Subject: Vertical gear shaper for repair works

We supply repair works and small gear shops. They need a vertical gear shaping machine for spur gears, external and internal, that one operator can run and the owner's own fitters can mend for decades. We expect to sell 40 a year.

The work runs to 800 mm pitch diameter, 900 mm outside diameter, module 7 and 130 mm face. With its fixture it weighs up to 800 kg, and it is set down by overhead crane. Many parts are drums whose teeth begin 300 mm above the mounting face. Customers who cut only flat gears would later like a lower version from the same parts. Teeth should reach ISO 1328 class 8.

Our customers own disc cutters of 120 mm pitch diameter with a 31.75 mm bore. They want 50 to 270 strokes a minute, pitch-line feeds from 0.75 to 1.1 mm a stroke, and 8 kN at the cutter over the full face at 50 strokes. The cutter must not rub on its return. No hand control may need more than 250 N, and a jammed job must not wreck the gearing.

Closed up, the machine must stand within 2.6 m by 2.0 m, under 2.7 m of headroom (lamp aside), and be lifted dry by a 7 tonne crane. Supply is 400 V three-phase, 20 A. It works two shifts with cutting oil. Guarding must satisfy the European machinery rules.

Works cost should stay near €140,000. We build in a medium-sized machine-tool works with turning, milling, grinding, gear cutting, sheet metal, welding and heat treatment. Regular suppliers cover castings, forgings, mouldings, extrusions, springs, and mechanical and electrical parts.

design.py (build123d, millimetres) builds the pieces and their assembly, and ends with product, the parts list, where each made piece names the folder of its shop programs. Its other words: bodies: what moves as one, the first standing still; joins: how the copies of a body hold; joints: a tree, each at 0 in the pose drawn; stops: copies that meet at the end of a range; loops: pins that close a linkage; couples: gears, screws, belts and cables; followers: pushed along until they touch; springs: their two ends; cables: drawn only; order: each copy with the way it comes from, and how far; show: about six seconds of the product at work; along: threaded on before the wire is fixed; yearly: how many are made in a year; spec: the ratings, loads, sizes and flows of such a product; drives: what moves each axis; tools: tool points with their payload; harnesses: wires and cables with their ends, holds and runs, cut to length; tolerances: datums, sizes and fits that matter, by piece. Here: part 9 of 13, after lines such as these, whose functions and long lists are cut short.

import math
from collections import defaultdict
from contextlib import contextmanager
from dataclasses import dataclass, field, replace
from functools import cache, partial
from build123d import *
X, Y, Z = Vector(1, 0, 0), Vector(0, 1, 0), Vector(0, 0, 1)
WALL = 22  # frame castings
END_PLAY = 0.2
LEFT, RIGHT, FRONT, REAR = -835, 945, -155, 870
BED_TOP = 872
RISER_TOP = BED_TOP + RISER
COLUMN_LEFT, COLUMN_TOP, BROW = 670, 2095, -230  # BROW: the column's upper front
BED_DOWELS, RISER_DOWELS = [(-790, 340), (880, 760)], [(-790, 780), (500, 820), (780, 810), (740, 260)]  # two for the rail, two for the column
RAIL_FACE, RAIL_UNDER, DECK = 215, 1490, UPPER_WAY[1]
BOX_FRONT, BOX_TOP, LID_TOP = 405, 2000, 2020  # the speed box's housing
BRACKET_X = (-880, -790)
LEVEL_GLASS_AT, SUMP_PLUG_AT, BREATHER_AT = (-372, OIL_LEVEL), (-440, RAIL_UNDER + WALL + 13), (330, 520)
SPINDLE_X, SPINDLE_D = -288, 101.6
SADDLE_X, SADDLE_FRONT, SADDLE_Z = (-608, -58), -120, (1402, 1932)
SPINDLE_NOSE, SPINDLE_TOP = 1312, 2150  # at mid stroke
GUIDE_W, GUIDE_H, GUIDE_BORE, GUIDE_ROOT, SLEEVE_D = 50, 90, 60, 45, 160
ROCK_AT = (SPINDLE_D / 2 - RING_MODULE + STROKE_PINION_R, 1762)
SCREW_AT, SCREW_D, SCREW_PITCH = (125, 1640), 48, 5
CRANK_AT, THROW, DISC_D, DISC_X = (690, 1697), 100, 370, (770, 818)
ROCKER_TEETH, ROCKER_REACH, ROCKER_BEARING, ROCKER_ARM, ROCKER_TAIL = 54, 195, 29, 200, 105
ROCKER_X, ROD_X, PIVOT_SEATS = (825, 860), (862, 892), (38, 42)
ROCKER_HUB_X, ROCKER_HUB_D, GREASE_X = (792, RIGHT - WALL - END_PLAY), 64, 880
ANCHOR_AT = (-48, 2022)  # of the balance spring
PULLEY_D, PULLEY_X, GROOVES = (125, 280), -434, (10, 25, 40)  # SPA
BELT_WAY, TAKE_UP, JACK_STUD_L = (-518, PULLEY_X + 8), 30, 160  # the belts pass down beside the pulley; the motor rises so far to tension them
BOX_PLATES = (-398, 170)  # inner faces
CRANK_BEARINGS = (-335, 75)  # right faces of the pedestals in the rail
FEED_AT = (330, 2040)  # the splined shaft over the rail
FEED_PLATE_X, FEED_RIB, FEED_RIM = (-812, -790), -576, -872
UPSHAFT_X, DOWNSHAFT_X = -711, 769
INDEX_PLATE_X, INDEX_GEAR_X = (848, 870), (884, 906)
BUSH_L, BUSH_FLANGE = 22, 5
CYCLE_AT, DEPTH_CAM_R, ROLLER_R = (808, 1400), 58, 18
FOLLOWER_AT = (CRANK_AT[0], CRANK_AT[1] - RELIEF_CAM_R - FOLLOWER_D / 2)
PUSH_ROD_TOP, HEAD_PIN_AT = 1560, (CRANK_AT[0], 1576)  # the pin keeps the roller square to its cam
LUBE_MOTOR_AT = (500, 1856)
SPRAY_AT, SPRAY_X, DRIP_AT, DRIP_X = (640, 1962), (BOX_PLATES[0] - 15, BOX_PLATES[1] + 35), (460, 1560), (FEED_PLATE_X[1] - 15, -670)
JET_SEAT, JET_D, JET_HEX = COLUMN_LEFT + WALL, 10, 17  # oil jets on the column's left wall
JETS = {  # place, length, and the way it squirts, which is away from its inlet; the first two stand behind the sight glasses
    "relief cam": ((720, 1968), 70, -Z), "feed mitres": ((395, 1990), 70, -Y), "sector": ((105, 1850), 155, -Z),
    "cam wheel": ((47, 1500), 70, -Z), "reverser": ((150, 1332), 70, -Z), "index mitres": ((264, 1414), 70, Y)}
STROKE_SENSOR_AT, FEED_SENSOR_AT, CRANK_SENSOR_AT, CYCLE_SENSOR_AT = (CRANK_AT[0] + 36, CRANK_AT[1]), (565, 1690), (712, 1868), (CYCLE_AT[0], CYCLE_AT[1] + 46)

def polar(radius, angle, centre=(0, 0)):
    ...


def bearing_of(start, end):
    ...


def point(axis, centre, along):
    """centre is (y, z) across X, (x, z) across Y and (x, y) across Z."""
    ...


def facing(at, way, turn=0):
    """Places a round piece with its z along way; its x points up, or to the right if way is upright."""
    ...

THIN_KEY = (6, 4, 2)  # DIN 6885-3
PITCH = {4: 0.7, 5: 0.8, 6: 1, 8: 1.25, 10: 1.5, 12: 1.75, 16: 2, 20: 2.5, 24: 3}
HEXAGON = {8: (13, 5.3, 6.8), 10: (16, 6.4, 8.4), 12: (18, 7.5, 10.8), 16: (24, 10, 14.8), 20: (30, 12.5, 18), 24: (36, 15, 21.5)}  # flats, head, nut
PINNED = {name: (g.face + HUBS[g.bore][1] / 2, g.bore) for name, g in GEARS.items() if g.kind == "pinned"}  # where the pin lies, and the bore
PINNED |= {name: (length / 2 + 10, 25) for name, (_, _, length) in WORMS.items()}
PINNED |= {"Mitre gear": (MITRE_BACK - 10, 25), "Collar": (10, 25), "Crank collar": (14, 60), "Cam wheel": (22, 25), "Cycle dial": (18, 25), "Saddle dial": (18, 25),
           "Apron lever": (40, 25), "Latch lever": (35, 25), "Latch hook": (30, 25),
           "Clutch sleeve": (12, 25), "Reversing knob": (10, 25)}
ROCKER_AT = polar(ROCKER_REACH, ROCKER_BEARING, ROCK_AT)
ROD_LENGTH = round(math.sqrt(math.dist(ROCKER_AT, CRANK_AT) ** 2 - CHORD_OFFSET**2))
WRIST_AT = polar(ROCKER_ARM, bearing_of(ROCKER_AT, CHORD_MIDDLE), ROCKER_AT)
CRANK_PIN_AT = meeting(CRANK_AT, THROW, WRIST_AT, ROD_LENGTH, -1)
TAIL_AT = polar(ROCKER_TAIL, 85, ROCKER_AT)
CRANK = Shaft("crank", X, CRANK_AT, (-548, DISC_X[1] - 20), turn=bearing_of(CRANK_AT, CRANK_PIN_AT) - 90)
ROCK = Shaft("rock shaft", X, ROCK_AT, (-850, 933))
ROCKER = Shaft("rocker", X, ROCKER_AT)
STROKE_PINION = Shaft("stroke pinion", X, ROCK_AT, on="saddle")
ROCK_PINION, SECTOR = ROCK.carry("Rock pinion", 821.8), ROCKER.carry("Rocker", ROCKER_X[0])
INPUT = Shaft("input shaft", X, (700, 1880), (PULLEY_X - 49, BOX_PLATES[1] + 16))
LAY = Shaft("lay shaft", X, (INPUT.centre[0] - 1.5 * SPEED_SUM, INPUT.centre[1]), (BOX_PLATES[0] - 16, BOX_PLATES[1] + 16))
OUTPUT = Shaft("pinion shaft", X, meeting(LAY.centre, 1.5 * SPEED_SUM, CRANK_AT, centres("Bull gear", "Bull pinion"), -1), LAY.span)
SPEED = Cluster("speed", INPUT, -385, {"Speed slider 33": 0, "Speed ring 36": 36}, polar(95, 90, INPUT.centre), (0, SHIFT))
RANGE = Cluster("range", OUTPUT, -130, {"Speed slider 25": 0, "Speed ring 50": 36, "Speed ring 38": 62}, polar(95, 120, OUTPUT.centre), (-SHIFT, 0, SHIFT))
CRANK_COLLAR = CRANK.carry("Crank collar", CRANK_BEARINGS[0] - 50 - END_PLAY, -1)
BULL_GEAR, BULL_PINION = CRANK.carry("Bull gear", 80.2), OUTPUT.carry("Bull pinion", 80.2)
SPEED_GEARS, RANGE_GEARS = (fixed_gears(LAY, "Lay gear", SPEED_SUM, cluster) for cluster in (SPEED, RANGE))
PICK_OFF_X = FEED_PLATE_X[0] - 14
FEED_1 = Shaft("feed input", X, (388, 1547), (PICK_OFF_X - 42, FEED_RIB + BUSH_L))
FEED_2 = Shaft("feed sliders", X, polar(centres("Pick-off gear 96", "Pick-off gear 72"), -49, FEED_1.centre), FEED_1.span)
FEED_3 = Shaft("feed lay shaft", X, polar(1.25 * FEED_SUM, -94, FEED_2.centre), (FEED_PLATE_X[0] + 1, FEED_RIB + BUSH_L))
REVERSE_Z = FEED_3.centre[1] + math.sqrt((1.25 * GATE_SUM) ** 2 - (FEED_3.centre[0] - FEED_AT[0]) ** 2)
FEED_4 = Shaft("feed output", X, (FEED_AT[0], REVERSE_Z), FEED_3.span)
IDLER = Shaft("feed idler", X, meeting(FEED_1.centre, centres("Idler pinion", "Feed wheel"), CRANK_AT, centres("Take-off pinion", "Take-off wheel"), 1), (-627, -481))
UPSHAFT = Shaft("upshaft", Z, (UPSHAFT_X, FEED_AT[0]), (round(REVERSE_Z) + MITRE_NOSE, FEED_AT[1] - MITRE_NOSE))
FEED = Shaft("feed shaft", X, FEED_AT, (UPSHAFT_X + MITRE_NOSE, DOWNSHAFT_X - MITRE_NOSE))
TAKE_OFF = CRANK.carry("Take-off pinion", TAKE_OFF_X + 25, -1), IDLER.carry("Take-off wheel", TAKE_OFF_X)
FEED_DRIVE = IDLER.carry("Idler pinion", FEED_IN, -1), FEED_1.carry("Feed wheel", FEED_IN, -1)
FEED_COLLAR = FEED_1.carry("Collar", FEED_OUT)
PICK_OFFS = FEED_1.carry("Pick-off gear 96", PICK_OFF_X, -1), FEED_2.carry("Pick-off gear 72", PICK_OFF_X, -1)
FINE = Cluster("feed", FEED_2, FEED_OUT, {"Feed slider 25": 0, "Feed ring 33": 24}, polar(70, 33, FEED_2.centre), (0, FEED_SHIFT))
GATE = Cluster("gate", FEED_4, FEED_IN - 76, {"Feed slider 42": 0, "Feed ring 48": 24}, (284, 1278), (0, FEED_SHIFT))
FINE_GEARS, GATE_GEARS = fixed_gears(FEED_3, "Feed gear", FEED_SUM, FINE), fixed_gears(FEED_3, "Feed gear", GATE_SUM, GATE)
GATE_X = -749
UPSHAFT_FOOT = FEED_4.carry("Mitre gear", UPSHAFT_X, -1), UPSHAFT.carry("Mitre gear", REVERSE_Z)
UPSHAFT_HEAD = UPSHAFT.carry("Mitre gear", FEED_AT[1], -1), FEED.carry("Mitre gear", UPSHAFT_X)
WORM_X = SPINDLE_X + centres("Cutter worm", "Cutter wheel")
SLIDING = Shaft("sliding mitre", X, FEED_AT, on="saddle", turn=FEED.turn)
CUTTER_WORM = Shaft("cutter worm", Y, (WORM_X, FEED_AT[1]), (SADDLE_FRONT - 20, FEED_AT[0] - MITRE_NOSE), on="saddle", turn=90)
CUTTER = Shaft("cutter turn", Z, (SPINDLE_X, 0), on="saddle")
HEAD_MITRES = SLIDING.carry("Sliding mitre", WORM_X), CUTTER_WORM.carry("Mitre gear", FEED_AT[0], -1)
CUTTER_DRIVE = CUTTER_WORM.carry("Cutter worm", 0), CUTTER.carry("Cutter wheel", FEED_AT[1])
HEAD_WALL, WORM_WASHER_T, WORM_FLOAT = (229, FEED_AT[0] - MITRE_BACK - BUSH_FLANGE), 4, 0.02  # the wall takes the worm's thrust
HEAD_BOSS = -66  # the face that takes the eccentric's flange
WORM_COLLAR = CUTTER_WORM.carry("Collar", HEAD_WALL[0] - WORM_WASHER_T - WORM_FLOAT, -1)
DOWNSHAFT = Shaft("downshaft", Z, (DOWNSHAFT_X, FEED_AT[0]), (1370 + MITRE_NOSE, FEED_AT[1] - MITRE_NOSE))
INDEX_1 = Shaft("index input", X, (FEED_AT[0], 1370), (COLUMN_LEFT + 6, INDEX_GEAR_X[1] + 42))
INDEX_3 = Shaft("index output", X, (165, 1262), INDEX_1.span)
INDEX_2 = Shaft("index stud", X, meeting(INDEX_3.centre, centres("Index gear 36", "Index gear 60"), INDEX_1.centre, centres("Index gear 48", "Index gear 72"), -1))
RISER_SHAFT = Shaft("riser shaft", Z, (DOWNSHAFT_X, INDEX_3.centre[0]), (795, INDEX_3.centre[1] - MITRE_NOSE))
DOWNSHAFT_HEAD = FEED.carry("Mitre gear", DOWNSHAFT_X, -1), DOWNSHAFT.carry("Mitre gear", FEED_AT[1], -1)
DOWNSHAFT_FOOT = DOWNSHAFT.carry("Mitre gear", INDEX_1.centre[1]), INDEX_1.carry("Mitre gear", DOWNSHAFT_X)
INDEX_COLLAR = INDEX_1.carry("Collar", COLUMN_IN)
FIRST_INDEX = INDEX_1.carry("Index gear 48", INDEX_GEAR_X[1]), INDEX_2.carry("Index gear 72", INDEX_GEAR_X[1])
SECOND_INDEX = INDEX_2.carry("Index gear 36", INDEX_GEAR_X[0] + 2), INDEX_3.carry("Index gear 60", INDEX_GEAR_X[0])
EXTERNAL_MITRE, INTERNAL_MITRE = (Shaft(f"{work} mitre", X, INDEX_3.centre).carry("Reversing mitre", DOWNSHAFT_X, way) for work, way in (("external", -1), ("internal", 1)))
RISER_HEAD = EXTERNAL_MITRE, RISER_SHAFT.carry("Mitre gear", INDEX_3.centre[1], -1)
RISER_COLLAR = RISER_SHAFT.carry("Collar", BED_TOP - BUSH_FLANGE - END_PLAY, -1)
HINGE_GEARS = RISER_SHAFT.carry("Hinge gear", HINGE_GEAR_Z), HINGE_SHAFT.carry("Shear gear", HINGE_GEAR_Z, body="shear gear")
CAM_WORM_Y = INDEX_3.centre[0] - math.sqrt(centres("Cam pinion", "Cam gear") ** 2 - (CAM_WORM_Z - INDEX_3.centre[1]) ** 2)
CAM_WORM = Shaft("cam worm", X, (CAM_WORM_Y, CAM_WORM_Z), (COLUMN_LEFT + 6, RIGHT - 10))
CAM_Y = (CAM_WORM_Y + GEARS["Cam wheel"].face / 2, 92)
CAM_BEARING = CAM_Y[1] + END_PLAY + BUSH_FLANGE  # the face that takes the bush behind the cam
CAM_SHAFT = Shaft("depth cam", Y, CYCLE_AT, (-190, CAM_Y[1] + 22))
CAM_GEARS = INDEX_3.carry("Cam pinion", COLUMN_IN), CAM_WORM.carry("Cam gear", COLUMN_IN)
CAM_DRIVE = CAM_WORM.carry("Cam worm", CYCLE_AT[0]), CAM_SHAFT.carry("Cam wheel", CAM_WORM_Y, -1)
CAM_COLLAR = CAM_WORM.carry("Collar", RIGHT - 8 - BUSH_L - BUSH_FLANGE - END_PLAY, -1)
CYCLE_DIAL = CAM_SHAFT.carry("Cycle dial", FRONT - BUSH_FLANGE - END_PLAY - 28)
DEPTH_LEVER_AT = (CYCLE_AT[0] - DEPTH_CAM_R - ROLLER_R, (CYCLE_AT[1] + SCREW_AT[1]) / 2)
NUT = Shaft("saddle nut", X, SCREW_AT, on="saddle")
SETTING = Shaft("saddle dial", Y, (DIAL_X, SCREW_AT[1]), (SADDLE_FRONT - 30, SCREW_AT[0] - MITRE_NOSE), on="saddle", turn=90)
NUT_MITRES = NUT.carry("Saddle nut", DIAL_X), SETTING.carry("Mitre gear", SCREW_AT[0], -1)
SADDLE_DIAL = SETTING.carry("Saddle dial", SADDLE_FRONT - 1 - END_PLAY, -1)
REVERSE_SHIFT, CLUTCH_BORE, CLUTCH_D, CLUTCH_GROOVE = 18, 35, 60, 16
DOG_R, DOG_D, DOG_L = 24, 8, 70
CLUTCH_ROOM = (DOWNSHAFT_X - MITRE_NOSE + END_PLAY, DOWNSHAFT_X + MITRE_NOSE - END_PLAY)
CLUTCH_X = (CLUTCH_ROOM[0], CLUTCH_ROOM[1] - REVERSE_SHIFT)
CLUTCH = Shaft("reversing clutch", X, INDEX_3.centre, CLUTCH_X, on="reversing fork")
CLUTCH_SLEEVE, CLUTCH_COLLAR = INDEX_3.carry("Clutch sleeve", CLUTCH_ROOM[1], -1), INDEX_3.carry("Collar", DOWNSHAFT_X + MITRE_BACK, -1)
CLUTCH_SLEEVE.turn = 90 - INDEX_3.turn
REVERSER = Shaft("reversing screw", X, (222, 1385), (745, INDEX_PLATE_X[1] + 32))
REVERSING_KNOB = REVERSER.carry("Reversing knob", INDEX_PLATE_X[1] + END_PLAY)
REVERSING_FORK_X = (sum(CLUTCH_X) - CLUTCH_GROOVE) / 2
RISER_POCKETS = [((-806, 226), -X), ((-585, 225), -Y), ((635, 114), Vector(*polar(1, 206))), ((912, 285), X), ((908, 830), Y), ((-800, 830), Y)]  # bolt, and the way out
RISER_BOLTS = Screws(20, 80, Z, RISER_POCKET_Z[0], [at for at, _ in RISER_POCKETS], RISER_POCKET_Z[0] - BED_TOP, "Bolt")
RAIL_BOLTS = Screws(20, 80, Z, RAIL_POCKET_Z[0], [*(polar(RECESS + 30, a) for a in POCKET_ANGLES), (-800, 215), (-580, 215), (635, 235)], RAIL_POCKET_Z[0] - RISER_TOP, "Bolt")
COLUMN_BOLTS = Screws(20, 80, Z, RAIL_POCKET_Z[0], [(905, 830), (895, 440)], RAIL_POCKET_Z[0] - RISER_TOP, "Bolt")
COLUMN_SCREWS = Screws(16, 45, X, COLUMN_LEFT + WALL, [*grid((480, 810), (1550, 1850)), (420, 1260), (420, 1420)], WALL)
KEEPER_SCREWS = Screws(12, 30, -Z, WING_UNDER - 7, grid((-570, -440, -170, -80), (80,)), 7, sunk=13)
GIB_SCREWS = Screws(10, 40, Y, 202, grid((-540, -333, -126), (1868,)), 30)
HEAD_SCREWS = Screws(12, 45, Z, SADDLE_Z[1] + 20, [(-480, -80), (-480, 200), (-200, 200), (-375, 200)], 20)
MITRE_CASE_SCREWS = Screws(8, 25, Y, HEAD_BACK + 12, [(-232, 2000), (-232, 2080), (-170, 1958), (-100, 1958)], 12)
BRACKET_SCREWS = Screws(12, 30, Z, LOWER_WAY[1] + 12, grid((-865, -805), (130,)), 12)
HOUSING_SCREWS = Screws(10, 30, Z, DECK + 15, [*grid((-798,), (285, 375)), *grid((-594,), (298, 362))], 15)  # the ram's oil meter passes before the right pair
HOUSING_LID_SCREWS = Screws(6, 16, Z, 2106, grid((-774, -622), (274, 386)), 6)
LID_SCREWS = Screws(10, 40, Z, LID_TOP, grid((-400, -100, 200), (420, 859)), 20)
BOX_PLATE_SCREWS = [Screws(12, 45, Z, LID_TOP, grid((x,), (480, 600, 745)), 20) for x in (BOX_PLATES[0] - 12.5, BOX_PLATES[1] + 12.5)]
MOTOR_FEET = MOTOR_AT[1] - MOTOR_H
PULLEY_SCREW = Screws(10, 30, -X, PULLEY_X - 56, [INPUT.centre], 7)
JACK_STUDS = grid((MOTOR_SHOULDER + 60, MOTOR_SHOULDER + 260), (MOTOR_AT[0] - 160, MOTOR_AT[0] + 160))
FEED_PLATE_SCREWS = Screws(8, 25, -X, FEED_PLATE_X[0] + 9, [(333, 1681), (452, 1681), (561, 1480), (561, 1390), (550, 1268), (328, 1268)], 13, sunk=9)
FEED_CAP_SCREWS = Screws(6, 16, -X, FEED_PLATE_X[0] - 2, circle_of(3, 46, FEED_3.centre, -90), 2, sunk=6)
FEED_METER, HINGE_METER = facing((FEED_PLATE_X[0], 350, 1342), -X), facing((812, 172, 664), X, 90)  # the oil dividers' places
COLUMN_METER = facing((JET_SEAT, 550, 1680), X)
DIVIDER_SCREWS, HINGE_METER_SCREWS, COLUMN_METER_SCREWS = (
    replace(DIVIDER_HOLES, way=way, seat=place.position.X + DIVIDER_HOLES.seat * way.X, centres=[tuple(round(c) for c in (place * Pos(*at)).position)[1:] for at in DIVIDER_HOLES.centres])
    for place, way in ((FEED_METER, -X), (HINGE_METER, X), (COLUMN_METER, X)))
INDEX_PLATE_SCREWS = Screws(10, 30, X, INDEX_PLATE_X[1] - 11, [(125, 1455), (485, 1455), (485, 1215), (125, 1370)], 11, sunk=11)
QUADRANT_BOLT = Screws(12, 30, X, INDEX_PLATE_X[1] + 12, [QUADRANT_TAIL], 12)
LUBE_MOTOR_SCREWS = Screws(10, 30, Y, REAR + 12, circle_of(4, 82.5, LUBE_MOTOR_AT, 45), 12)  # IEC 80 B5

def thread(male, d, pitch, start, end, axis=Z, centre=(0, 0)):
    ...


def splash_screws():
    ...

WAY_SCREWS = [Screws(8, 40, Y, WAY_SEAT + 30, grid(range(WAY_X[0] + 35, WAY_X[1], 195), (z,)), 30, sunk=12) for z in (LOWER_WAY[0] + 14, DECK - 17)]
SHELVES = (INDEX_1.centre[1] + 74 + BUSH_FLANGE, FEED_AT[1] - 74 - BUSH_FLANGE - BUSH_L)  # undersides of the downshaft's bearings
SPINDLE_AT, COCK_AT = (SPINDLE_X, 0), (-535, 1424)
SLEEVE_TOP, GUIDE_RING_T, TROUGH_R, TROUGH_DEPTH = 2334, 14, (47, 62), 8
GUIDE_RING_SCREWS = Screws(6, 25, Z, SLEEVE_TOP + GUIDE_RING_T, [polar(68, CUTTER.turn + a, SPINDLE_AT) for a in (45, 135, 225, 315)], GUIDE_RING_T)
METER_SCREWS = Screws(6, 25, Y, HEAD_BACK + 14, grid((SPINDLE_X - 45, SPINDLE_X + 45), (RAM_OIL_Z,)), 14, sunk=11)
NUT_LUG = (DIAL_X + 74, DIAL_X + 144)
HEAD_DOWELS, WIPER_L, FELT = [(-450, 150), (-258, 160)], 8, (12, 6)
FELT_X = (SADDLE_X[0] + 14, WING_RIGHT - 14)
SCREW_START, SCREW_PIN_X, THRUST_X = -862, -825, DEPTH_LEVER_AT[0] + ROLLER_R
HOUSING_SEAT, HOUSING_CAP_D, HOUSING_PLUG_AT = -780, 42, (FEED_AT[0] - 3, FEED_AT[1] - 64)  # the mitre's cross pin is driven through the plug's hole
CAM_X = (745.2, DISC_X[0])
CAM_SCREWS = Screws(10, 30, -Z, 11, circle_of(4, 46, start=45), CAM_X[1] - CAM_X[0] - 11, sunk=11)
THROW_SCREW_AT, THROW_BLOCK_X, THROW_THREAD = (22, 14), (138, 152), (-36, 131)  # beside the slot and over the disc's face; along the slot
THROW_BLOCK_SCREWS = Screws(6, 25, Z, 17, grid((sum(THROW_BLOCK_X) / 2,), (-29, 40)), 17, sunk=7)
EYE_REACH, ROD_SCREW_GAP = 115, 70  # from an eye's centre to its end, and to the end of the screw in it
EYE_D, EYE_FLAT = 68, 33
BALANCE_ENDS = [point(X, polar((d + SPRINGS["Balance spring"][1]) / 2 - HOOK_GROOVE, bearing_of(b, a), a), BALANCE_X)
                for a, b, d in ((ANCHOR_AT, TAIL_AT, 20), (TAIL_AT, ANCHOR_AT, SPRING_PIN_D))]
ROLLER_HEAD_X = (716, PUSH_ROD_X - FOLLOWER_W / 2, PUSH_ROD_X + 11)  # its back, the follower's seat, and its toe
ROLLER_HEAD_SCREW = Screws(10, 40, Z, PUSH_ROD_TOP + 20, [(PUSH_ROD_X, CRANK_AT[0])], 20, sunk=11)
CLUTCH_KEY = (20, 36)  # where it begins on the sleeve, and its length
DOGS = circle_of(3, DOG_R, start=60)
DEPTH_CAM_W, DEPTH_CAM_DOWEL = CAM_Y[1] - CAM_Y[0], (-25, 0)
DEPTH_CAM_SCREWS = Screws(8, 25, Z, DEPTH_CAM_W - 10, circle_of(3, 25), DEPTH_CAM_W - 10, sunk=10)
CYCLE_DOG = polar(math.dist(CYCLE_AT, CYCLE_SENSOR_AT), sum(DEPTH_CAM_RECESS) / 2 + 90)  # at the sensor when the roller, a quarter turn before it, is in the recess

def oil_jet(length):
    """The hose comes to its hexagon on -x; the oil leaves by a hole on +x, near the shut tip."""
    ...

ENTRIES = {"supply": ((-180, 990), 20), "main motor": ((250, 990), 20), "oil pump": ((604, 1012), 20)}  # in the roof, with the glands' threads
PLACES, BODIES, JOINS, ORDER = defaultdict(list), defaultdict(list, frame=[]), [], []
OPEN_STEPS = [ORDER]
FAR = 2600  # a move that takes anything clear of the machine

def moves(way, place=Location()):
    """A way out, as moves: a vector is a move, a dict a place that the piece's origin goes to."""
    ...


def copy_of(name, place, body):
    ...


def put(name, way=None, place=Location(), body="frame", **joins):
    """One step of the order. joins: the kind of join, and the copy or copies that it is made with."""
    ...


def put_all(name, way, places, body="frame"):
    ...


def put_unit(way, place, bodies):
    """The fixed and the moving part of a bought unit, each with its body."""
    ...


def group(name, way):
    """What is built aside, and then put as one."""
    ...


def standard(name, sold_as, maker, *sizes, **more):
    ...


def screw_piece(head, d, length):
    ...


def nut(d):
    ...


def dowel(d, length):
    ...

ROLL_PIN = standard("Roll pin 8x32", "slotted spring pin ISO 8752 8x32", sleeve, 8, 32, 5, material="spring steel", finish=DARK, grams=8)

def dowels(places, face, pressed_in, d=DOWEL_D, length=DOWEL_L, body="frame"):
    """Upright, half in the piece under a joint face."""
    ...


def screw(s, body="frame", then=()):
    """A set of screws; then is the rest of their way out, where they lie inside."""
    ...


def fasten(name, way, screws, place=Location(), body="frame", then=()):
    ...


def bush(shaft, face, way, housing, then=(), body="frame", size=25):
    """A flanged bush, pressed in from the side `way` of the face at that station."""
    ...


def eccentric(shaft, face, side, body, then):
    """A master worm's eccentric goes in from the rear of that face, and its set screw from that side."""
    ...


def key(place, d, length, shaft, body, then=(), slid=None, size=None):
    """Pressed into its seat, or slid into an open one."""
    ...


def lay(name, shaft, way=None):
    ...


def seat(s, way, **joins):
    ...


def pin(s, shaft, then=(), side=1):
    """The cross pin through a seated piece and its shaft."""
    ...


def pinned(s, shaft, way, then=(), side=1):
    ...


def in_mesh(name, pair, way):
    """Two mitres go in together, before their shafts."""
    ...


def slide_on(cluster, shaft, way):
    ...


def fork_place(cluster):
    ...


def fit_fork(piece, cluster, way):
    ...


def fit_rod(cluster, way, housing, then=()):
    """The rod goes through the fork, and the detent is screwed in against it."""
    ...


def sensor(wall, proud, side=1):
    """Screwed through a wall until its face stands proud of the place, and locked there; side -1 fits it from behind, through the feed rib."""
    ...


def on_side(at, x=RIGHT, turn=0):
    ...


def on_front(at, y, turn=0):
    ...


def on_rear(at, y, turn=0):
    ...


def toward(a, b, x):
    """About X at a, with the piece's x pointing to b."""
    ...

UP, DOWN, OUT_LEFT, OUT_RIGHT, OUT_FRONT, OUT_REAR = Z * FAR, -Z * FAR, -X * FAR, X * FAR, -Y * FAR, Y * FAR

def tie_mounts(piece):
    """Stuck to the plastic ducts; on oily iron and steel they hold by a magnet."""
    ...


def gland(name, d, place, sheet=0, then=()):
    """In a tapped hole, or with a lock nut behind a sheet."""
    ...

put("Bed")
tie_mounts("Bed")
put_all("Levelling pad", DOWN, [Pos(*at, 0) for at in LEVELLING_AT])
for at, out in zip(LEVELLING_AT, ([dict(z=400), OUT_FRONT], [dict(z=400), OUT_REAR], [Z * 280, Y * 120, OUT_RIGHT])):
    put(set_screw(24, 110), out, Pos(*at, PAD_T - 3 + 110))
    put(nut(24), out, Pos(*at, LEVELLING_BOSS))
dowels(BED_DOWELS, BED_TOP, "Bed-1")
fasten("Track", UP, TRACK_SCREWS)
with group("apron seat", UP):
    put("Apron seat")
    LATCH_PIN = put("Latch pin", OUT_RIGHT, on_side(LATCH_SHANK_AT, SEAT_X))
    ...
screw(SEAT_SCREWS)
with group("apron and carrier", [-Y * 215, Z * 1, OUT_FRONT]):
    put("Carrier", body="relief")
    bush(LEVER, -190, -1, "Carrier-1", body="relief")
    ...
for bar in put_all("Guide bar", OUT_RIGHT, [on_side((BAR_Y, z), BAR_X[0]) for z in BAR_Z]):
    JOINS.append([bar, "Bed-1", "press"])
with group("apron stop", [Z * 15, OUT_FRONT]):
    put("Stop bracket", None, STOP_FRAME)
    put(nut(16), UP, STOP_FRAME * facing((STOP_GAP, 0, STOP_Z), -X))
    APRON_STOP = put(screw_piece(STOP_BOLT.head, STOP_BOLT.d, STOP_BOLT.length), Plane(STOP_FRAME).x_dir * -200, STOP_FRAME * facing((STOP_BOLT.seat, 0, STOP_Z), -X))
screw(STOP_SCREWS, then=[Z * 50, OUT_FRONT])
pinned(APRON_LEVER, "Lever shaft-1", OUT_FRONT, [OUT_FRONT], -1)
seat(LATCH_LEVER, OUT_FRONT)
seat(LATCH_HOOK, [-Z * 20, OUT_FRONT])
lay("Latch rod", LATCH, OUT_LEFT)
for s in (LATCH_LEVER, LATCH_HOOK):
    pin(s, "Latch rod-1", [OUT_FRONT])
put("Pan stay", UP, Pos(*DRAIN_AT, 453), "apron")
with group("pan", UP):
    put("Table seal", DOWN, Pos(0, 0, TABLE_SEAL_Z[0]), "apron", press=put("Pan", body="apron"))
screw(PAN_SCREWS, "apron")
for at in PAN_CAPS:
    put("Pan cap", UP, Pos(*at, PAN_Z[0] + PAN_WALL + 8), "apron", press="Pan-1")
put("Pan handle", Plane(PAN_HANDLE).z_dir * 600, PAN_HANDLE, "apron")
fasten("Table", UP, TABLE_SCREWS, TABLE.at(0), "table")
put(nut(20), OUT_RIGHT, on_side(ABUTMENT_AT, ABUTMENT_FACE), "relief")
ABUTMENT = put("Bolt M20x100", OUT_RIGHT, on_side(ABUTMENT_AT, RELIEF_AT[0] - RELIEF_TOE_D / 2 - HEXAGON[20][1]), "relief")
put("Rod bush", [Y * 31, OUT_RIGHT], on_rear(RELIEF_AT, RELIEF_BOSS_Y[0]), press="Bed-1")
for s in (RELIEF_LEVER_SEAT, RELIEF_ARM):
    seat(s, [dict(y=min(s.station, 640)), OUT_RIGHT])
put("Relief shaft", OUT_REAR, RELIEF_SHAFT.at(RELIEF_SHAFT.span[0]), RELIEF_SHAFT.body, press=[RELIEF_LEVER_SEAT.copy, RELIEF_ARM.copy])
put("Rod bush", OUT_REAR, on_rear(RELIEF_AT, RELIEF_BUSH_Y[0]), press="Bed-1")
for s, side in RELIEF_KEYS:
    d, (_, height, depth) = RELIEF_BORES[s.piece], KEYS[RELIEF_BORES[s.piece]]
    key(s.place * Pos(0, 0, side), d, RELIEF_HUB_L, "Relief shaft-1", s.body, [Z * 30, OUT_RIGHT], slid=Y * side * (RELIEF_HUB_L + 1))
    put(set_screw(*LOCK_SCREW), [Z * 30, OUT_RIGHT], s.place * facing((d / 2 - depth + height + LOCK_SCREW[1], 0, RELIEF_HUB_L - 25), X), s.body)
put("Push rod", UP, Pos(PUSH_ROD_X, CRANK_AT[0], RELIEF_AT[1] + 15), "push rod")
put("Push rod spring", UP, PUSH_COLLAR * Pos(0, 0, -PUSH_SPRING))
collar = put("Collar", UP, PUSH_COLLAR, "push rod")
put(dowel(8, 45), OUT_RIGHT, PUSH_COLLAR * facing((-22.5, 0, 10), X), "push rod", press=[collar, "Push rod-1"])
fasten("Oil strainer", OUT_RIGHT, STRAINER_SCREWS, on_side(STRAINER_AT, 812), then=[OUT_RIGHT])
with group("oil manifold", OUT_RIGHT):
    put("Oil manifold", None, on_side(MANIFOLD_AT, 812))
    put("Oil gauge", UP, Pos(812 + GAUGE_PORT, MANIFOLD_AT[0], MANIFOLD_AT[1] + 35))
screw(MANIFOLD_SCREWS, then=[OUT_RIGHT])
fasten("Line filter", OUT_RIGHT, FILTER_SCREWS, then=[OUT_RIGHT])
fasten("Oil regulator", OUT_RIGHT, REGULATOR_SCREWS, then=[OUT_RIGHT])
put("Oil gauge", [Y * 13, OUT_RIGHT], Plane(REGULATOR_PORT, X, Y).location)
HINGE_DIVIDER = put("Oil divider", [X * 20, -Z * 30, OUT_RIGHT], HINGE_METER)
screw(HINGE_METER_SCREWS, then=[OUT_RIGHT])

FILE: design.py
# Riser and rail, with the feed box
with group("riser", UP):
    put("Riser")
    dowels(RISER_DOWELS, RISER_TOP, "Riser-1")
    put("Splash sheet", OUT_FRONT)
    for place in splash_screws():
        put(screw_piece("Cap screw", 6, 16), Plane(place).z_dir * 1200, place)
    bush(RISER_SHAFT, BED_TOP, -1, "Riser-1")
    lay("Riser shaft", RISER_SHAFT, DOWN)
    for s in (RISER_COLLAR, HINGE_GEARS[0]):
        pinned(s, "Riser shaft-1", DOWN)
for at, out in RISER_POCKETS:
    screw(replace(RISER_BOLTS, centres=[at]), then=[out * 300])
with group("rail", UP):
    put("Rail")
    tie_mounts("Rail")
    put("Sight glass", OUT_REAR, on_rear(LEVEL_GLASS_AT, REAR))
    put("Oil plug", OUT_REAR, on_rear(SUMP_PLUG_AT, REAR))
    put("Filler breather", UP, Pos(*BREATHER_AT, BOX_TOP))
    for name, screws in zip(("Lower way", "Upper way"), WAY_SCREWS):
        fasten(name, OUT_FRONT, screws, then=[OUT_LEFT])
screw(replace(RAIL_BOLTS, centres=RAIL_BOLTS.centres[4:]), then=[OUT_FRONT])
for at in RAIL_BOLTS.centres[:4]:
    screw(replace(RAIL_BOLTS, centres=[at]), then=[dict(x=0, y=0), OUT_FRONT])
BY_FEED_DOOR, BY_BOX_TOP = [dict(y=410, z=1520), OUT_LEFT], [dict(y=641), UP]
for shaft in (IDLER, FEED_1, FEED_2, FEED_3, FEED_4):
    bush(shaft, FEED_RIB, -1, "Rail-1", [-X * 20, *BY_FEED_DOOR])
bush(IDLER, FEED_RIB + 2 * BUSH_L, 1, "Rail-1", BY_BOX_TOP)
for x in CRANK_BEARINGS:
    bush(CRANK, x, 1, "Rail-1", [UP], size=60)
seat(TAKE_OFF[1], BY_BOX_TOP)
seat(FEED_DRIVE[0], BY_FEED_DOOR)
lay("Idler shaft", IDLER, [X * 150, UP])
pin(TAKE_OFF[1], "Idler shaft-1", [UP])
pin(FEED_DRIVE[0], "Idler shaft-1", [-X * 30, *BY_FEED_DOOR], -1)
with group("feed box", OUT_LEFT):
    put("Feed plate")
    put("Drip pipe", OUT_RIGHT, on_side(DRIP_AT, DRIP_X[0]), glue="Feed plate-1")
    for shaft in (FEED_1, FEED_2, FEED_3, FEED_4):
        bush(shaft, FEED_PLATE_X[1], 1, "Feed plate-1")
    bush(UPSHAFT, REVERSE_Z + 74 + BUSH_FLANGE, -1, "Feed plate-1")
    seat(UPSHAFT_FOOT[0], OUT_RIGHT)
    seat(UPSHAFT_FOOT[1], OUT_RIGHT)
    with group("feed gears", OUT_RIGHT):
        lay("Feed lay shaft", FEED_3)
        for s in FINE_GEARS + GATE_GEARS:
            pinned(s, "Feed lay shaft-1", OUT_RIGHT, [UP])
        for name, cluster, way in (("Feed slider shaft", FINE, UP), ("Feed output shaft", GATE, OUT_FRONT)):
            with group(name.lower(), way):
                slide_on(cluster, lay(name, cluster.shaft), OUT_LEFT)
    pin(UPSHAFT_FOOT[0], "Feed output shaft-1", side=-1)
    fit_fork("Feed fork", FINE, -400)
    fit_rod(FINE, OUT_RIGHT, "Feed plate-1")
    lay("Feed input shaft", FEED_1, OUT_RIGHT)
    for s in (FEED_COLLAR, FEED_DRIVE[1]):
        pinned(s, "Feed input shaft-1", OUT_RIGHT)

screw(FEED_PLATE_SCREWS, then=[OUT_LEFT])
FEED_LEVER = on_side(GATE.rod, GATE_X)
with group("gate fork", [Vector(0, -10, -21.5), -Y * 52, Z * 4, OUT_FRONT]):
    fit_fork("Gate fork", GATE, None)
    put("Feed lever", Plane(fork_place(GATE)).x_dir * -400, FEED_LEVER, "feed lever")
fit_rod(GATE, OUT_LEFT, "Rail-1", [-Z * 10, OUT_FRONT])
fasten("Feed cap", OUT_LEFT, FEED_CAP_SCREWS, facing((FEED_PLATE_X[0], *FEED_3.centre), -X), then=[OUT_LEFT])
FEED_DIVIDER = fasten("Oil divider", OUT_LEFT, DIVIDER_SCREWS, FEED_METER)
for s, shaft in zip(PICK_OFFS, ("Feed input shaft-1", "Feed slider shaft-1")):
    key(s.shaft.at(PICK_OFF_X - 18), 20, 16, shaft, s.shaft.body, [OUT_LEFT])
    seat(s, OUT_LEFT)
    put(nut(20), OUT_LEFT, s.shaft.at(PICK_OFF_X - 20, -1), s.shaft.body)

# The column, with the depth feed
BY_INDEX_WINDOW = [dict(y=250, z=1290), OUT_RIGHT]
with group("column", UP):
    put("Column")
    tie_mounts("Column")
    bush(FEED, COLUMN_LEFT, -1, "Column-1")
    for shaft in (INDEX_1, INDEX_3):
        bush(shaft, COLUMN_LEFT + WALL, 1, "Column-1", [OUT_RIGHT])
    bush(CAM_WORM, COLUMN_LEFT + WALL, 1, "Column-1", [DOWN])
    bush(CAM_WORM, RIGHT - 8 - BUSH_L, -1, "Column-1", [DOWN])
    bush(CAM_SHAFT, FRONT, -1, "Column-1")
    bush(CAM_SHAFT, CAM_WORM_Y - 37.2, 1, "Column-1", [DOWN])
    bush(CAM_SHAFT, CAM_BEARING, -1, "Column-1", [DOWN])
    bush(DOWNSHAFT, SHELVES[0], -1, "Column-1", [dict(z=1380), OUT_RIGHT])
    bush(DOWNSHAFT, SHELVES[1] + BUSH_L, 1, "Column-1", [UP])
    bush(RISER_SHAFT, INDEX_3.centre[1] - 74 - BUSH_FLANGE, 1, "Column-1", [dict(z=1270), OUT_RIGHT])
    bush(CRANK, 740, 1, "Column-1", [OUT_RIGHT], size=60)
    bush(ROCK, 720, 1, "Column-1", [UP], size=60)
    bush(ROCK, 895, -1, "Column-1", [UP], size=60)
    with group("depth lever", [-Y * 20, X * 30, DOWN]):
        put("Depth lever", None, on_rear(DEPTH_LEVER_AT, 95 - END_PLAY), "depth lever")
        put("Cam roller", OUT_FRONT, on_front((DEPTH_LEVER_AT[0], CYCLE_AT[1]), 95 - 2 * END_PLAY), "cam roller")
        put("Cam roller pin", OUT_FRONT, on_front((DEPTH_LEVER_AT[0], CYCLE_AT[1]), 95 - END_PLAY), "depth lever", press="Depth lever-1")
    put("Depth lever pin", [-Y * 55, X * 40, UP], on_front(DEPTH_LEVER_AT, 110), press="Column-1")
    with group("depth cam", DOWN):
        on_wheel = CAM_SHAFT.at(CAM_Y[0])
        put(dowel(12, 30), OUT_REAR, on_wheel * Pos(*DEPTH_CAM_DOWEL, -14), CAM_SHAFT.body, press=seat(CAM_DRIVE[1], None))
        put("Depth cam", OUT_REAR, on_wheel, CAM_SHAFT.body)
        put_all(screw_piece("Cap screw", 8, 25), OUT_REAR, [on_wheel * Pos(*at, DEPTH_CAM_SCREWS.seat) for at in DEPTH_CAM_SCREWS.centres], CAM_SHAFT.body)
    pin(CAM_DRIVE[1], lay("Cam shaft", CAM_SHAFT, OUT_FRONT), [-Y * 2, DOWN], -1)
    sensor(on_front(CYCLE_SENSOR_AT, FRONT), 18)
    with group("cycle dial", OUT_FRONT):
        put(dowel(6, 10), OUT_REAR, CYCLE_DIAL.place * Pos(*CYCLE_DOG, 4), CAM_SHAFT.body, press=seat(CYCLE_DIAL, None))
    pin(CYCLE_DIAL, "Cam shaft-1", side=-1)
    for s in (CAM_GEARS[1], CAM_DRIVE[0], CAM_COLLAR):
        seat(s, DOWN)
    lay("Cam worm shaft", CAM_WORM, OUT_RIGHT)
    for s in (CAM_GEARS[1], CAM_DRIVE[0], CAM_COLLAR):
        pin(s, "Cam worm shaft-1", [DOWN], -1)
screw(replace(COLUMN_BOLTS, centres=COLUMN_BOLTS.centres[:1]), then=[OUT_REAR])
screw(replace(COLUMN_BOLTS, centres=COLUMN_BOLTS.centres[1:]), then=[Z * 40, OUT_RIGHT])
screw(replace(COLUMN_SCREWS, centres=COLUMN_SCREWS.centres[:4]), then=[OUT_RIGHT])
screw(replace(COLUMN_SCREWS, centres=COLUMN_SCREWS.centres[4:]), then=[X * 30, *BY_INDEX_WINDOW])

# Index train
pinned(RISER_HEAD[1], "Riser shaft-1", [Z * 40, OUT_RIGHT], [dict(y=250), *BY_INDEX_WINDOW], -1)
seat(CAM_GEARS[0], [X * 17, Z * 20, OUT_RIGHT])
with group("reverser", [Z * 21, Y * 42, OUT_RIGHT]):
    CLUTCH_FEATHER = key(CLUTCH.at(CLUTCH_ROOM[1] - sum(CLUTCH_KEY)), CLUTCH_BORE, CLUTCH_KEY[1], seat(CLUTCH_SLEEVE, None), INDEX_3.body, [UP], size=THIN_KEY)
    CLUTCH_PLACE = CLUTCH.at(sum(CLUTCH_X) / 2)
    put("Reversing clutch", OUT_RIGHT, CLUTCH_PLACE, CLUTCH.body)
    CLUTCH_DOGS = [put(dowel(DOG_D, DOG_L), OUT_RIGHT, CLUTCH_PLACE * Pos(*at, -DOG_L / 2), CLUTCH.body, press="Reversing clutch-1") for at in DOGS]
    seat(EXTERNAL_MITRE, OUT_LEFT)
    seat(INTERNAL_MITRE, OUT_RIGHT)
    REVERSING_FORK = toward(REVERSER.centre, CLUTCH.centre, REVERSING_FORK_X)
    put("Reversing fork", Plane(REVERSING_FORK).x_dir * -400, REVERSING_FORK, CLUTCH.on)
seat(CLUTCH_COLLAR, OUT_RIGHT)
lay("Index output shaft", INDEX_3, OUT_RIGHT)
pin(CLUTCH_COLLAR, "Index output shaft-1", [dict(y=250), OUT_RIGHT])
put(ROLL_PIN, [Y * 110, OUT_RIGHT], CLUTCH_SLEEVE.place * facing((-16, 0, PINNED["Clutch sleeve"][0]), X), INDEX_3.body, press=[CLUTCH_SLEEVE.copy, "Index output shaft-1"])
lay("Reversing screw", REVERSER, OUT_RIGHT)
seat(INDEX_COLLAR, OUT_RIGHT)
seat(DOWNSHAFT_FOOT[0], [-Z * 30, OUT_RIGHT])
with group("downshaft", UP):
    pinned(DOWNSHAFT_HEAD[1], lay("Downshaft", DOWNSHAFT), UP)
pin(DOWNSHAFT_FOOT[0], "Downshaft-1", [dict(y=250), *BY_INDEX_WINDOW], -1)
seat(DOWNSHAFT_FOOT[1], OUT_RIGHT)
lay("Index input shaft", INDEX_1, OUT_RIGHT)
for s in (DOWNSHAFT_FOOT[1], INDEX_COLLAR):
    pin(s, "Index input shaft-1", [dict(y=262), dict(z=1280), OUT_RIGHT], -1)
with group("index plate", OUT_RIGHT):
    put("Index plate")
    for shaft in (INDEX_1, INDEX_3):
        bush(shaft, INDEX_PLATE_X[0], -1, "Index plate-1")
screw(INDEX_PLATE_SCREWS, then=[OUT_RIGHT])
pinned(REVERSING_KNOB, "Reversing screw-1", OUT_RIGHT, [-Z * 15, OUT_RIGHT], -1)
fasten("Quadrant", OUT_RIGHT, QUADRANT_BOLT, then=[OUT_RIGHT])
for name, shaft in (("Index input shaft-1", INDEX_1), ("Index output shaft-1", INDEX_3)):
    key(shaft.at(INDEX_GEAR_X[0] + 3), 20, 36, name, shaft.body, [OUT_RIGHT])
seat(SECOND_INDEX[1], OUT_RIGHT)
put("Index spacer", OUT_RIGHT, INDEX_3.at(INDEX_GEAR_X[0] + 20), INDEX_3.body)
put("Index spacer", OUT_RIGHT, INDEX_1.at(INDEX_GEAR_X[0]), INDEX_1.body)
with group("stud sleeve", OUT_RIGHT):
    key(INDEX_2.at(INDEX_PLATE_X[1] + 18), 20, 36, put("Stud sleeve", None, INDEX_2.at(INDEX_PLATE_X[1] + 12), INDEX_2.body), INDEX_2.body, size=THIN_KEY)
for s in (SECOND_INDEX[0], FIRST_INDEX[1]):
    seat(s, OUT_RIGHT)
put("Index stud", OUT_RIGHT, on_side(INDEX_2.centre, INDEX_PLATE_X[1] + 12))
seat(FIRST_INDEX[0], OUT_RIGHT)
for shaft in (INDEX_1, INDEX_3):
    put(nut(20), OUT_RIGHT, shaft.at(INDEX_GEAR_X[1] + 20), shaft.body)

# The saddle, built aside and slid on from the left
with group("saddle", OUT_LEFT):
    put("Saddle", body="saddle")
    put("Spindle bush", DOWN, Pos(*SPINDLE_AT, SADDLE_Z[0] + WIPER_L), "saddle", press="Saddle-1")
    put("Spindle wiper", DOWN, Pos(*SPINDLE_AT, SADDLE_Z[0]), "saddle", press="Saddle-1")
    for x in FELT_X:
        put("Way wiper", OUT_REAR, Pos(x, 0, 0), "saddle", glue="Saddle-1")
    dowels(HEAD_DOWELS, SADDLE_Z[1], "Saddle-1", 12, 30, "saddle")
    put("Upper spindle bush", UP, Pos(*SPINDLE_AT), "saddle", press="Saddle-1")
    for way in (-X, X):
        put("Rock bush", way * FAR, facing(point(X, ROCK_AT, SPINDLE_X) + way * 40, way), "saddle", press="Saddle-1")
    bush(SETTING, SADDLE_FRONT + 4, -1, "Saddle-1", body="saddle")
    bush(SETTING, 46, 1, "Saddle-1", [OUT_REAR], "saddle")
    in_mesh("nut mitres", NUT_MITRES, [-X * 85, OUT_REAR])
    put("Saddle lock nut", [X * 15, OUT_REAR], NUT.at(NUT_LUG[1] + END_PLAY), NUT.body)
    pin(NUT_MITRES[1], lay("Setting shaft", SETTING, OUT_FRONT), [-X * 30, OUT_REAR], -1)
    pinned(SADDLE_DIAL, "Setting shaft-1", OUT_FRONT)
    put("Cutter spindle", DOWN, CUTTER.at(SPINDLE_NOSE), "stroke")
    put("Stroke pinion", OUT_REAR, STROKE_PINION.at(SPINDLE_X - 40 + END_PLAY), STROKE_PINION.body)
    fasten("Gib", OUT_LEFT, GIB_SCREWS, body="saddle")
    fasten("Keeper", DOWN, KEEPER_SCREWS, body="saddle")
    put("Hose coupling", OUT_REAR, on_rear(COCK_AT, 58), "saddle")
    put("Guide sleeve", UP, CUTTER.at(SADDLE_Z[1]), CUTTER.body)
    key(CUTTER.at(FEED_AT[1] - 16), 150, 32, "Guide sleeve-1", CUTTER.body)
    fasten("Head", UP, HEAD_SCREWS, body="saddle", then=[UP])
    BY_HEAD_TOP = [dict(y=150), dict(x=-300), UP]
    eccentric(CUTTER_WORM, HEAD_BOSS, X, "saddle", BY_HEAD_TOP)
    put("Worm seal", OUT_FRONT, on_rear(CUTTER_WORM.centre, SADDLE_FRONT - 2), "saddle", press="Head-1")
    bush(CUTTER_WORM, HEAD_WALL[1], 1, "Head-1", body="saddle")
    seat(CUTTER_DRIVE[1], UP, press="Guide sleeve-1")
    seat(CUTTER_DRIVE[0], [X * 10, *BY_HEAD_TOP])
    put("Worm thrust washer", BY_HEAD_TOP, CUTTER_WORM.at(HEAD_WALL[0], -1), "saddle")
    seat(WORM_COLLAR, BY_HEAD_TOP)
    with group("cutter worm shaft", OUT_REAR):
        pinned(HEAD_MITRES[1], lay("Cutter worm shaft", CUTTER_WORM), OUT_REAR)
    for s in (CUTTER_DRIVE[0], WORM_COLLAR):
        pin(s, "Cutter worm shaft-1", [dict(y=150), Z * 30, dict(x=-300), UP])
    key(CUTTER.at(SPINDLE_TOP + 10), 60, 50, "Cutter spindle-1", "stroke", [UP])
    put("Guide", UP, CUTTER.at(SPINDLE_TOP), "stroke")
    put("Guide washer", UP, CUTTER.at(SPINDLE_TOP + GUIDE_H), "stroke")
    put(nut(24), UP, CUTTER.at(SPINDLE_TOP + GUIDE_H + 8), "stroke")
    fasten("Guide ring", UP, GUIDE_RING_SCREWS, CUTTER.at(SLEEVE_TOP), CUTTER.body)
    put("Oil spout", UP, body="saddle", glue="Head-1")
    fasten("Ram oil meter", OUT_REAR, METER_SCREWS, body="saddle")
    with group("mitre case", OUT_REAR):
        put("Mitre case", body="saddle")
        seat(HEAD_MITRES[0], [-X * 46, OUT_FRONT])
        put("Mitre lock nut", OUT_RIGHT, SLIDING.at(WORM_X + 106.2), SLIDING.body)
    screw(MITRE_CASE_SCREWS, "saddle")

# The three shafts along the rail
seat(ROCK_PINION, UP)
pin(ROCK_PINION, lay("Rock shaft", ROCK, OUT_LEFT), [UP])
put("Lead screw", OUT_LEFT, on_side(SCREW_AT, 0), "infeed")
put("Thrust collar", [X * 62, dict(y=600), OUT_RIGHT], on_side(SCREW_AT, THRUST_X), "infeed")
put("Return spring", [dict(y=220), -X * 10, UP], on_side(SCREW_AT, THRUST_X + 20))
with group("end bracket", OUT_LEFT):
    END_BUSH = bush(ROCK, BRACKET_X[1], 1, put("End bracket"), size=60)
screw(BRACKET_SCREWS, then=[OUT_FRONT])
put(dowel(10, 55), OUT_FRONT, on_rear((SCREW_PIN_X, SCREW_AT[1]), SCREW_AT[0] - 27.5), press="End bracket-1")
seat(DOWNSHAFT_HEAD[0], UP)
lay("Feed shaft", FEED, OUT_LEFT)
pin(DOWNSHAFT_HEAD[0], "Feed shaft-1", [UP])
with group("mitre housing", OUT_LEFT):
    put("Mitre housing")
    bush(UPSHAFT, SHELVES[1] + BUSH_L, 1, "Mitre housing-1", [UP])
    bush(FEED, UPSHAFT_X + 74 + BUSH_FLANGE, -1, "Mitre housing-1", [UP])
    for s in UPSHAFT_HEAD:
        seat(s, UP)
screw(HOUSING_SCREWS)
lay("Upshaft", UPSHAFT, UP)
for s in (UPSHAFT_FOOT[1], UPSHAFT_HEAD[0]):
    pin(s, "Upshaft-1", [OUT_LEFT], -1)
pin(UPSHAFT_HEAD[1], "Feed shaft-1", [UP])
fasten("Housing lid", UP, HOUSING_LID_SCREWS)
put("Housing cap", OUT_LEFT, facing((HOUSING_SEAT, *FEED_AT), -X), press="Mitre housing-1")
put("Oil plug", OUT_LEFT, facing((HOUSING_SEAT, *HOUSING_PLUG_AT), -X))

# Crankshaft, rocker and rod
DISC_FACE = CRANK.at(DISC_X[1])
THROW_SCREW = DISC_FACE * facing((0, *THROW_SCREW_AT), X)
seat(BULL_GEAR, UP)
seat(TAKE_OFF[0], [X * 50, UP])
seat(CRANK_COLLAR, UP)
lay("Crankshaft", CRANK, OUT_RIGHT)
pin(CRANK_COLLAR, "Crankshaft-1", [UP])
pin(BULL_GEAR, "Crankshaft-1", [UP])
pin(TAKE_OFF[0], "Crankshaft-1", [Z * 30, X * 30, UP])
JET_COPIES, JET_WAYS = {}, {"relief cam": [dict(z=1850), OUT_RIGHT], "cam wheel": [X * 19, UP], "reverser": [X * 19, dict(z=1450), dict(y=235), UP], "index mitres": [X * 19, dict(y=235), UP]}
for name, (at, length, way) in JETS.items():
    jet = standard(f"Oil jet {length}", f"oil jet M10 with side inlet, {length} long", oil_jet, length, material="brass", finish="brass", grams=round(40 + length / 3),
                   threads=[thread(True, JET_D, PITCH[JET_D], 0, -WALL)])
    JET_COPIES[name] = put(jet, [X * 26, *JET_WAYS.get(name, [UP])], Plane(point(X, at, JET_SEAT), way, X).location)
COLUMN_DIVIDER = fasten("Oil divider", OUT_RIGHT, COLUMN_METER_SCREWS, COLUMN_METER, then=[OUT_RIGHT])
with group("rocker", [Vector(0, *polar(14, ROCKER_BEARING)), dict(y=340), -Z * 100, OUT_RIGHT]):
    put("Rocker hub", OUT_LEFT, on_side(ROCKER_AT, ROCKER_HUB_X[0]), ROCKER.body, press=seat(SECTOR, None))
    for x, out in zip(ROCKER_HUB_X, (OUT_LEFT, OUT_RIGHT)):
        put("Rod bush", out, facing((x, *ROCKER_AT), -out), ROCKER.body, press="Rocker hub-1")
    put("Grease nipple", OUT_REAR, on_rear((GREASE_X, ROCKER_AT[1]), ROCKER_AT[0] + (ROCKER_HUB_D - 1) / 2), ROCKER.body)
    put("Wrist pin", OUT_RIGHT, on_side(WRIST_AT, ROCKER_X[1]), ROCKER.body, press="Rocker-1")
    put("Spring pin", OUT_RIGHT, on_side(TAIL_AT, ROCKER_X[0]), ROCKER.body, press="Rocker-1")
put("Pivot spacer", [dict(y=220), Z * 130, X * 20, UP], on_side(ROCKER_AT, COLUMN_LEFT + WALL))
put("Rocker pivot", OUT_RIGHT, on_side(ROCKER_AT, COLUMN_LEFT + 5), press="Column-1")
put(dowel(10, 55), OUT_RIGHT, on_side(HEAD_PIN_AT, COLUMN_LEFT + 1), press="Column-1")
fasten("Roller head", OUT_RIGHT, ROLLER_HEAD_SCREW, body="push rod", then=[OUT_RIGHT])
put_unit(OUT_RIGHT, on_side(FOLLOWER_AT, ROLLER_HEAD_X[1]), {"Follower stud": "push rod", "Follower roller": "relief roller"})
key(CRANK.at(CAM_X[0] + 2), 60, 50, "Crankshaft-1", "crank", [OUT_RIGHT])
with group("crank disc", OUT_RIGHT):
    put("Crank disc", None, CRANK.at(DISC_X[0]), "crank", press="Crankshaft-1")
    put("Relief cam", OUT_LEFT, CRANK.at(CAM_X[0]), "crank", press="Crankshaft-1")
    put_all(screw_piece("Cap screw", 10, 30), OUT_LEFT, [CRANK.at(CAM_X[0]) * facing((*at, CAM_SCREWS.seat), -Z) for at in CAM_SCREWS.centres], "crank")
    put("Crank nut", Plane(CRANK.at(0)).x_dir * 200, CRANK.at(DISC_X[1]) * Pos(THROW, 0, 0), "throw")
    THROW_STOP = put(ROLL_PIN, OUT_RIGHT, CRANK.at(DISC_X[1] - 38) * Pos(THROW + 29, 0, 0), "crank", press="Crank disc-1")
with group("connecting rod", [X * 28, OUT_REAR]):
    along_rod = (point(X, WRIST_AT, 0) - point(X, CRANK_PIN_AT, 0)).normalized()
    on_rod = facing(point(X, CRANK_PIN_AT, sum(ROD_X) / 2), along_rod)
    put("Rod screw", None, on_rod * Pos(0, 0, ROD_SCREW_GAP), "rod")
    put(nut(20), along_rod * -200, on_rod * Pos(0, 0, EYE_REACH), "rod")
    put("Left-hand nut", along_rod * 200, on_rod * Pos(0, 0, ROD_LENGTH - EYE_REACH - HEXAGON[20][2]), "rod")
    for name, at, other, side in (("Crank eye", CRANK_PIN_AT, WRIST_AT, -1), ("Wrist eye", WRIST_AT, CRANK_PIN_AT, 1)):
        eye = toward(at, other, ROD_X[0])
        put("Rod bush", OUT_RIGHT, eye * Rot(0, 0, 90 * side), "rod", press=put(name, along_rod * 200 * side, eye, "rod"))
        put("Grease nipple", Plane(eye).y_dir * 200 * side, eye * facing((0, EYE_FLAT * side, (ROD_X[1] - ROD_X[0]) / 2), Y * side), "rod")
    put("Crank pin", OUT_LEFT, DISC_FACE * Pos(THROW, 0, 0), "throw")
    put("Throw screw", Plane(DISC_FACE).x_dir * 260, THROW_SCREW, "throw screw")
put("Throw block", [X * 25, Plane(DISC_FACE).x_dir * 6, OUT_RIGHT], DISC_FACE, "crank")
put_all(screw_piece("Cap screw", 6, 25), OUT_RIGHT, [DISC_FACE * Pos(*at, THROW_BLOCK_SCREWS.seat) for at in THROW_BLOCK_SCREWS.centres], "crank")
put("Thick washer", OUT_RIGHT, on_side(CRANK_PIN_AT, ROD_X[1] + END_PLAY), "throw")
put("Bolt M20x100", OUT_RIGHT, on_side(CRANK_PIN_AT, ROD_X[1] + END_PLAY + 9), "throw")
put("Spring anchor", OUT_RIGHT, on_side(ANCHOR_AT), press="Column-1")
put("Balance spring", UP, facing(BALANCE_ENDS[0], BALANCE_ENDS[1] - BALANCE_ENDS[0]))

# Oil pump, speed box and motor
put("Suction strainer", [dict(z=1850), dict(x=170), UP], Pos(LUBE_MOTOR_AT[0], 800, RAIL_UNDER + WALL), magnet="Rail-1")
put("Lubricating pump", OUT_REAR, on_rear(LUBE_MOTOR_AT, REAR))
for at in LUBE_MOTOR_SCREWS.centres:
    screw(replace(LUBE_MOTOR_SCREWS, centres=[at]), then=[Z * 3 * (at[1] - LUBE_MOTOR_AT[1]), OUT_REAR])
gland("oil pump", 16, facing((*ENTRIES["oil pump"][0], LUBE_MOTOR_AT[1] - 20), -Z), then=[OUT_REAR])

with group("speed box", [Vector(0, *polar(9, bearing_of(CRANK_AT, OUTPUT.centre))), UP]):
    put("Left bearing plate")
    with group("speed gears", OUT_RIGHT):
        lay("Lay shaft", LAY)
        for s in SPEED_GEARS + RANGE_GEARS:
            pinned(s, "Lay shaft-1", OUT_RIGHT, [UP])
        for name, cluster in (("Input shaft", SPEED), ("Pinion shaft", RANGE)):
            with group(name.lower(), (point(X, cluster.shaft.centre, 0) - point(X, LAY.centre, 0)) * 3):
                slide_on(cluster, lay(name, cluster.shaft), OUT_RIGHT)
        pinned(BULL_PINION, "Pinion shaft-1", OUT_RIGHT, side=-1)
        for name, shaft in (("Input shaft-1", INPUT), ("Lay shaft-1", LAY), ("Pinion shaft-1", OUTPUT)):
            for face, way in zip(BOX_PLATES, (-1, 1)):
                rings = [copy_of("Bearing inner", shaft.at(face, way), shaft.body), copy_of("Bearing outer", shaft.at(face, way), "frame")]
                OPEN_STEPS[-1].append({"put": rings, **moves(X * way * 300)})
                JOINS.append([rings[0], name, "press"])
    for cluster in (SPEED, RANGE):
        fit_fork("Speed fork", cluster, -300)
        fit_rod(cluster, OUT_RIGHT, "Left bearing plate-1")
    put("Right bearing plate", OUT_RIGHT)
    put("Spray pipe", OUT_RIGHT, on_side(SPRAY_AT, SPRAY_X[0]), glue="Left bearing plate-1")
    put("Pulley spacer", OUT_LEFT, INPUT.at(PULLEY_X), INPUT.body)
    key(INPUT.at(INPUT.span[0] + 4), 30, 40, "Input shaft-1", INPUT.body)
    put("Box pulley", OUT_LEFT, INPUT.at(PULLEY_X, -1), INPUT.body)
    fasten("Pulley washer", OUT_LEFT, PULLEY_SCREW, INPUT.at(PULLEY_SCREW.seat), INPUT.body)
    put("Speed box lid", UP)
    for screws in BOX_PLATE_SCREWS:
        screw(screws)
screw(LID_SCREWS)
put_all("Jack stud", UP, [Pos(*at, BOX_TOP + JACK_STUD_L) for at in JACK_STUDS])
put_all(nut(16), UP, [Pos(*at, LID_TOP) for at in JACK_STUDS])
put_all(nut(16), UP, [Pos(*at, MOTOR_FEET - 20 - HEXAGON[16][2]) for at in JACK_STUDS])
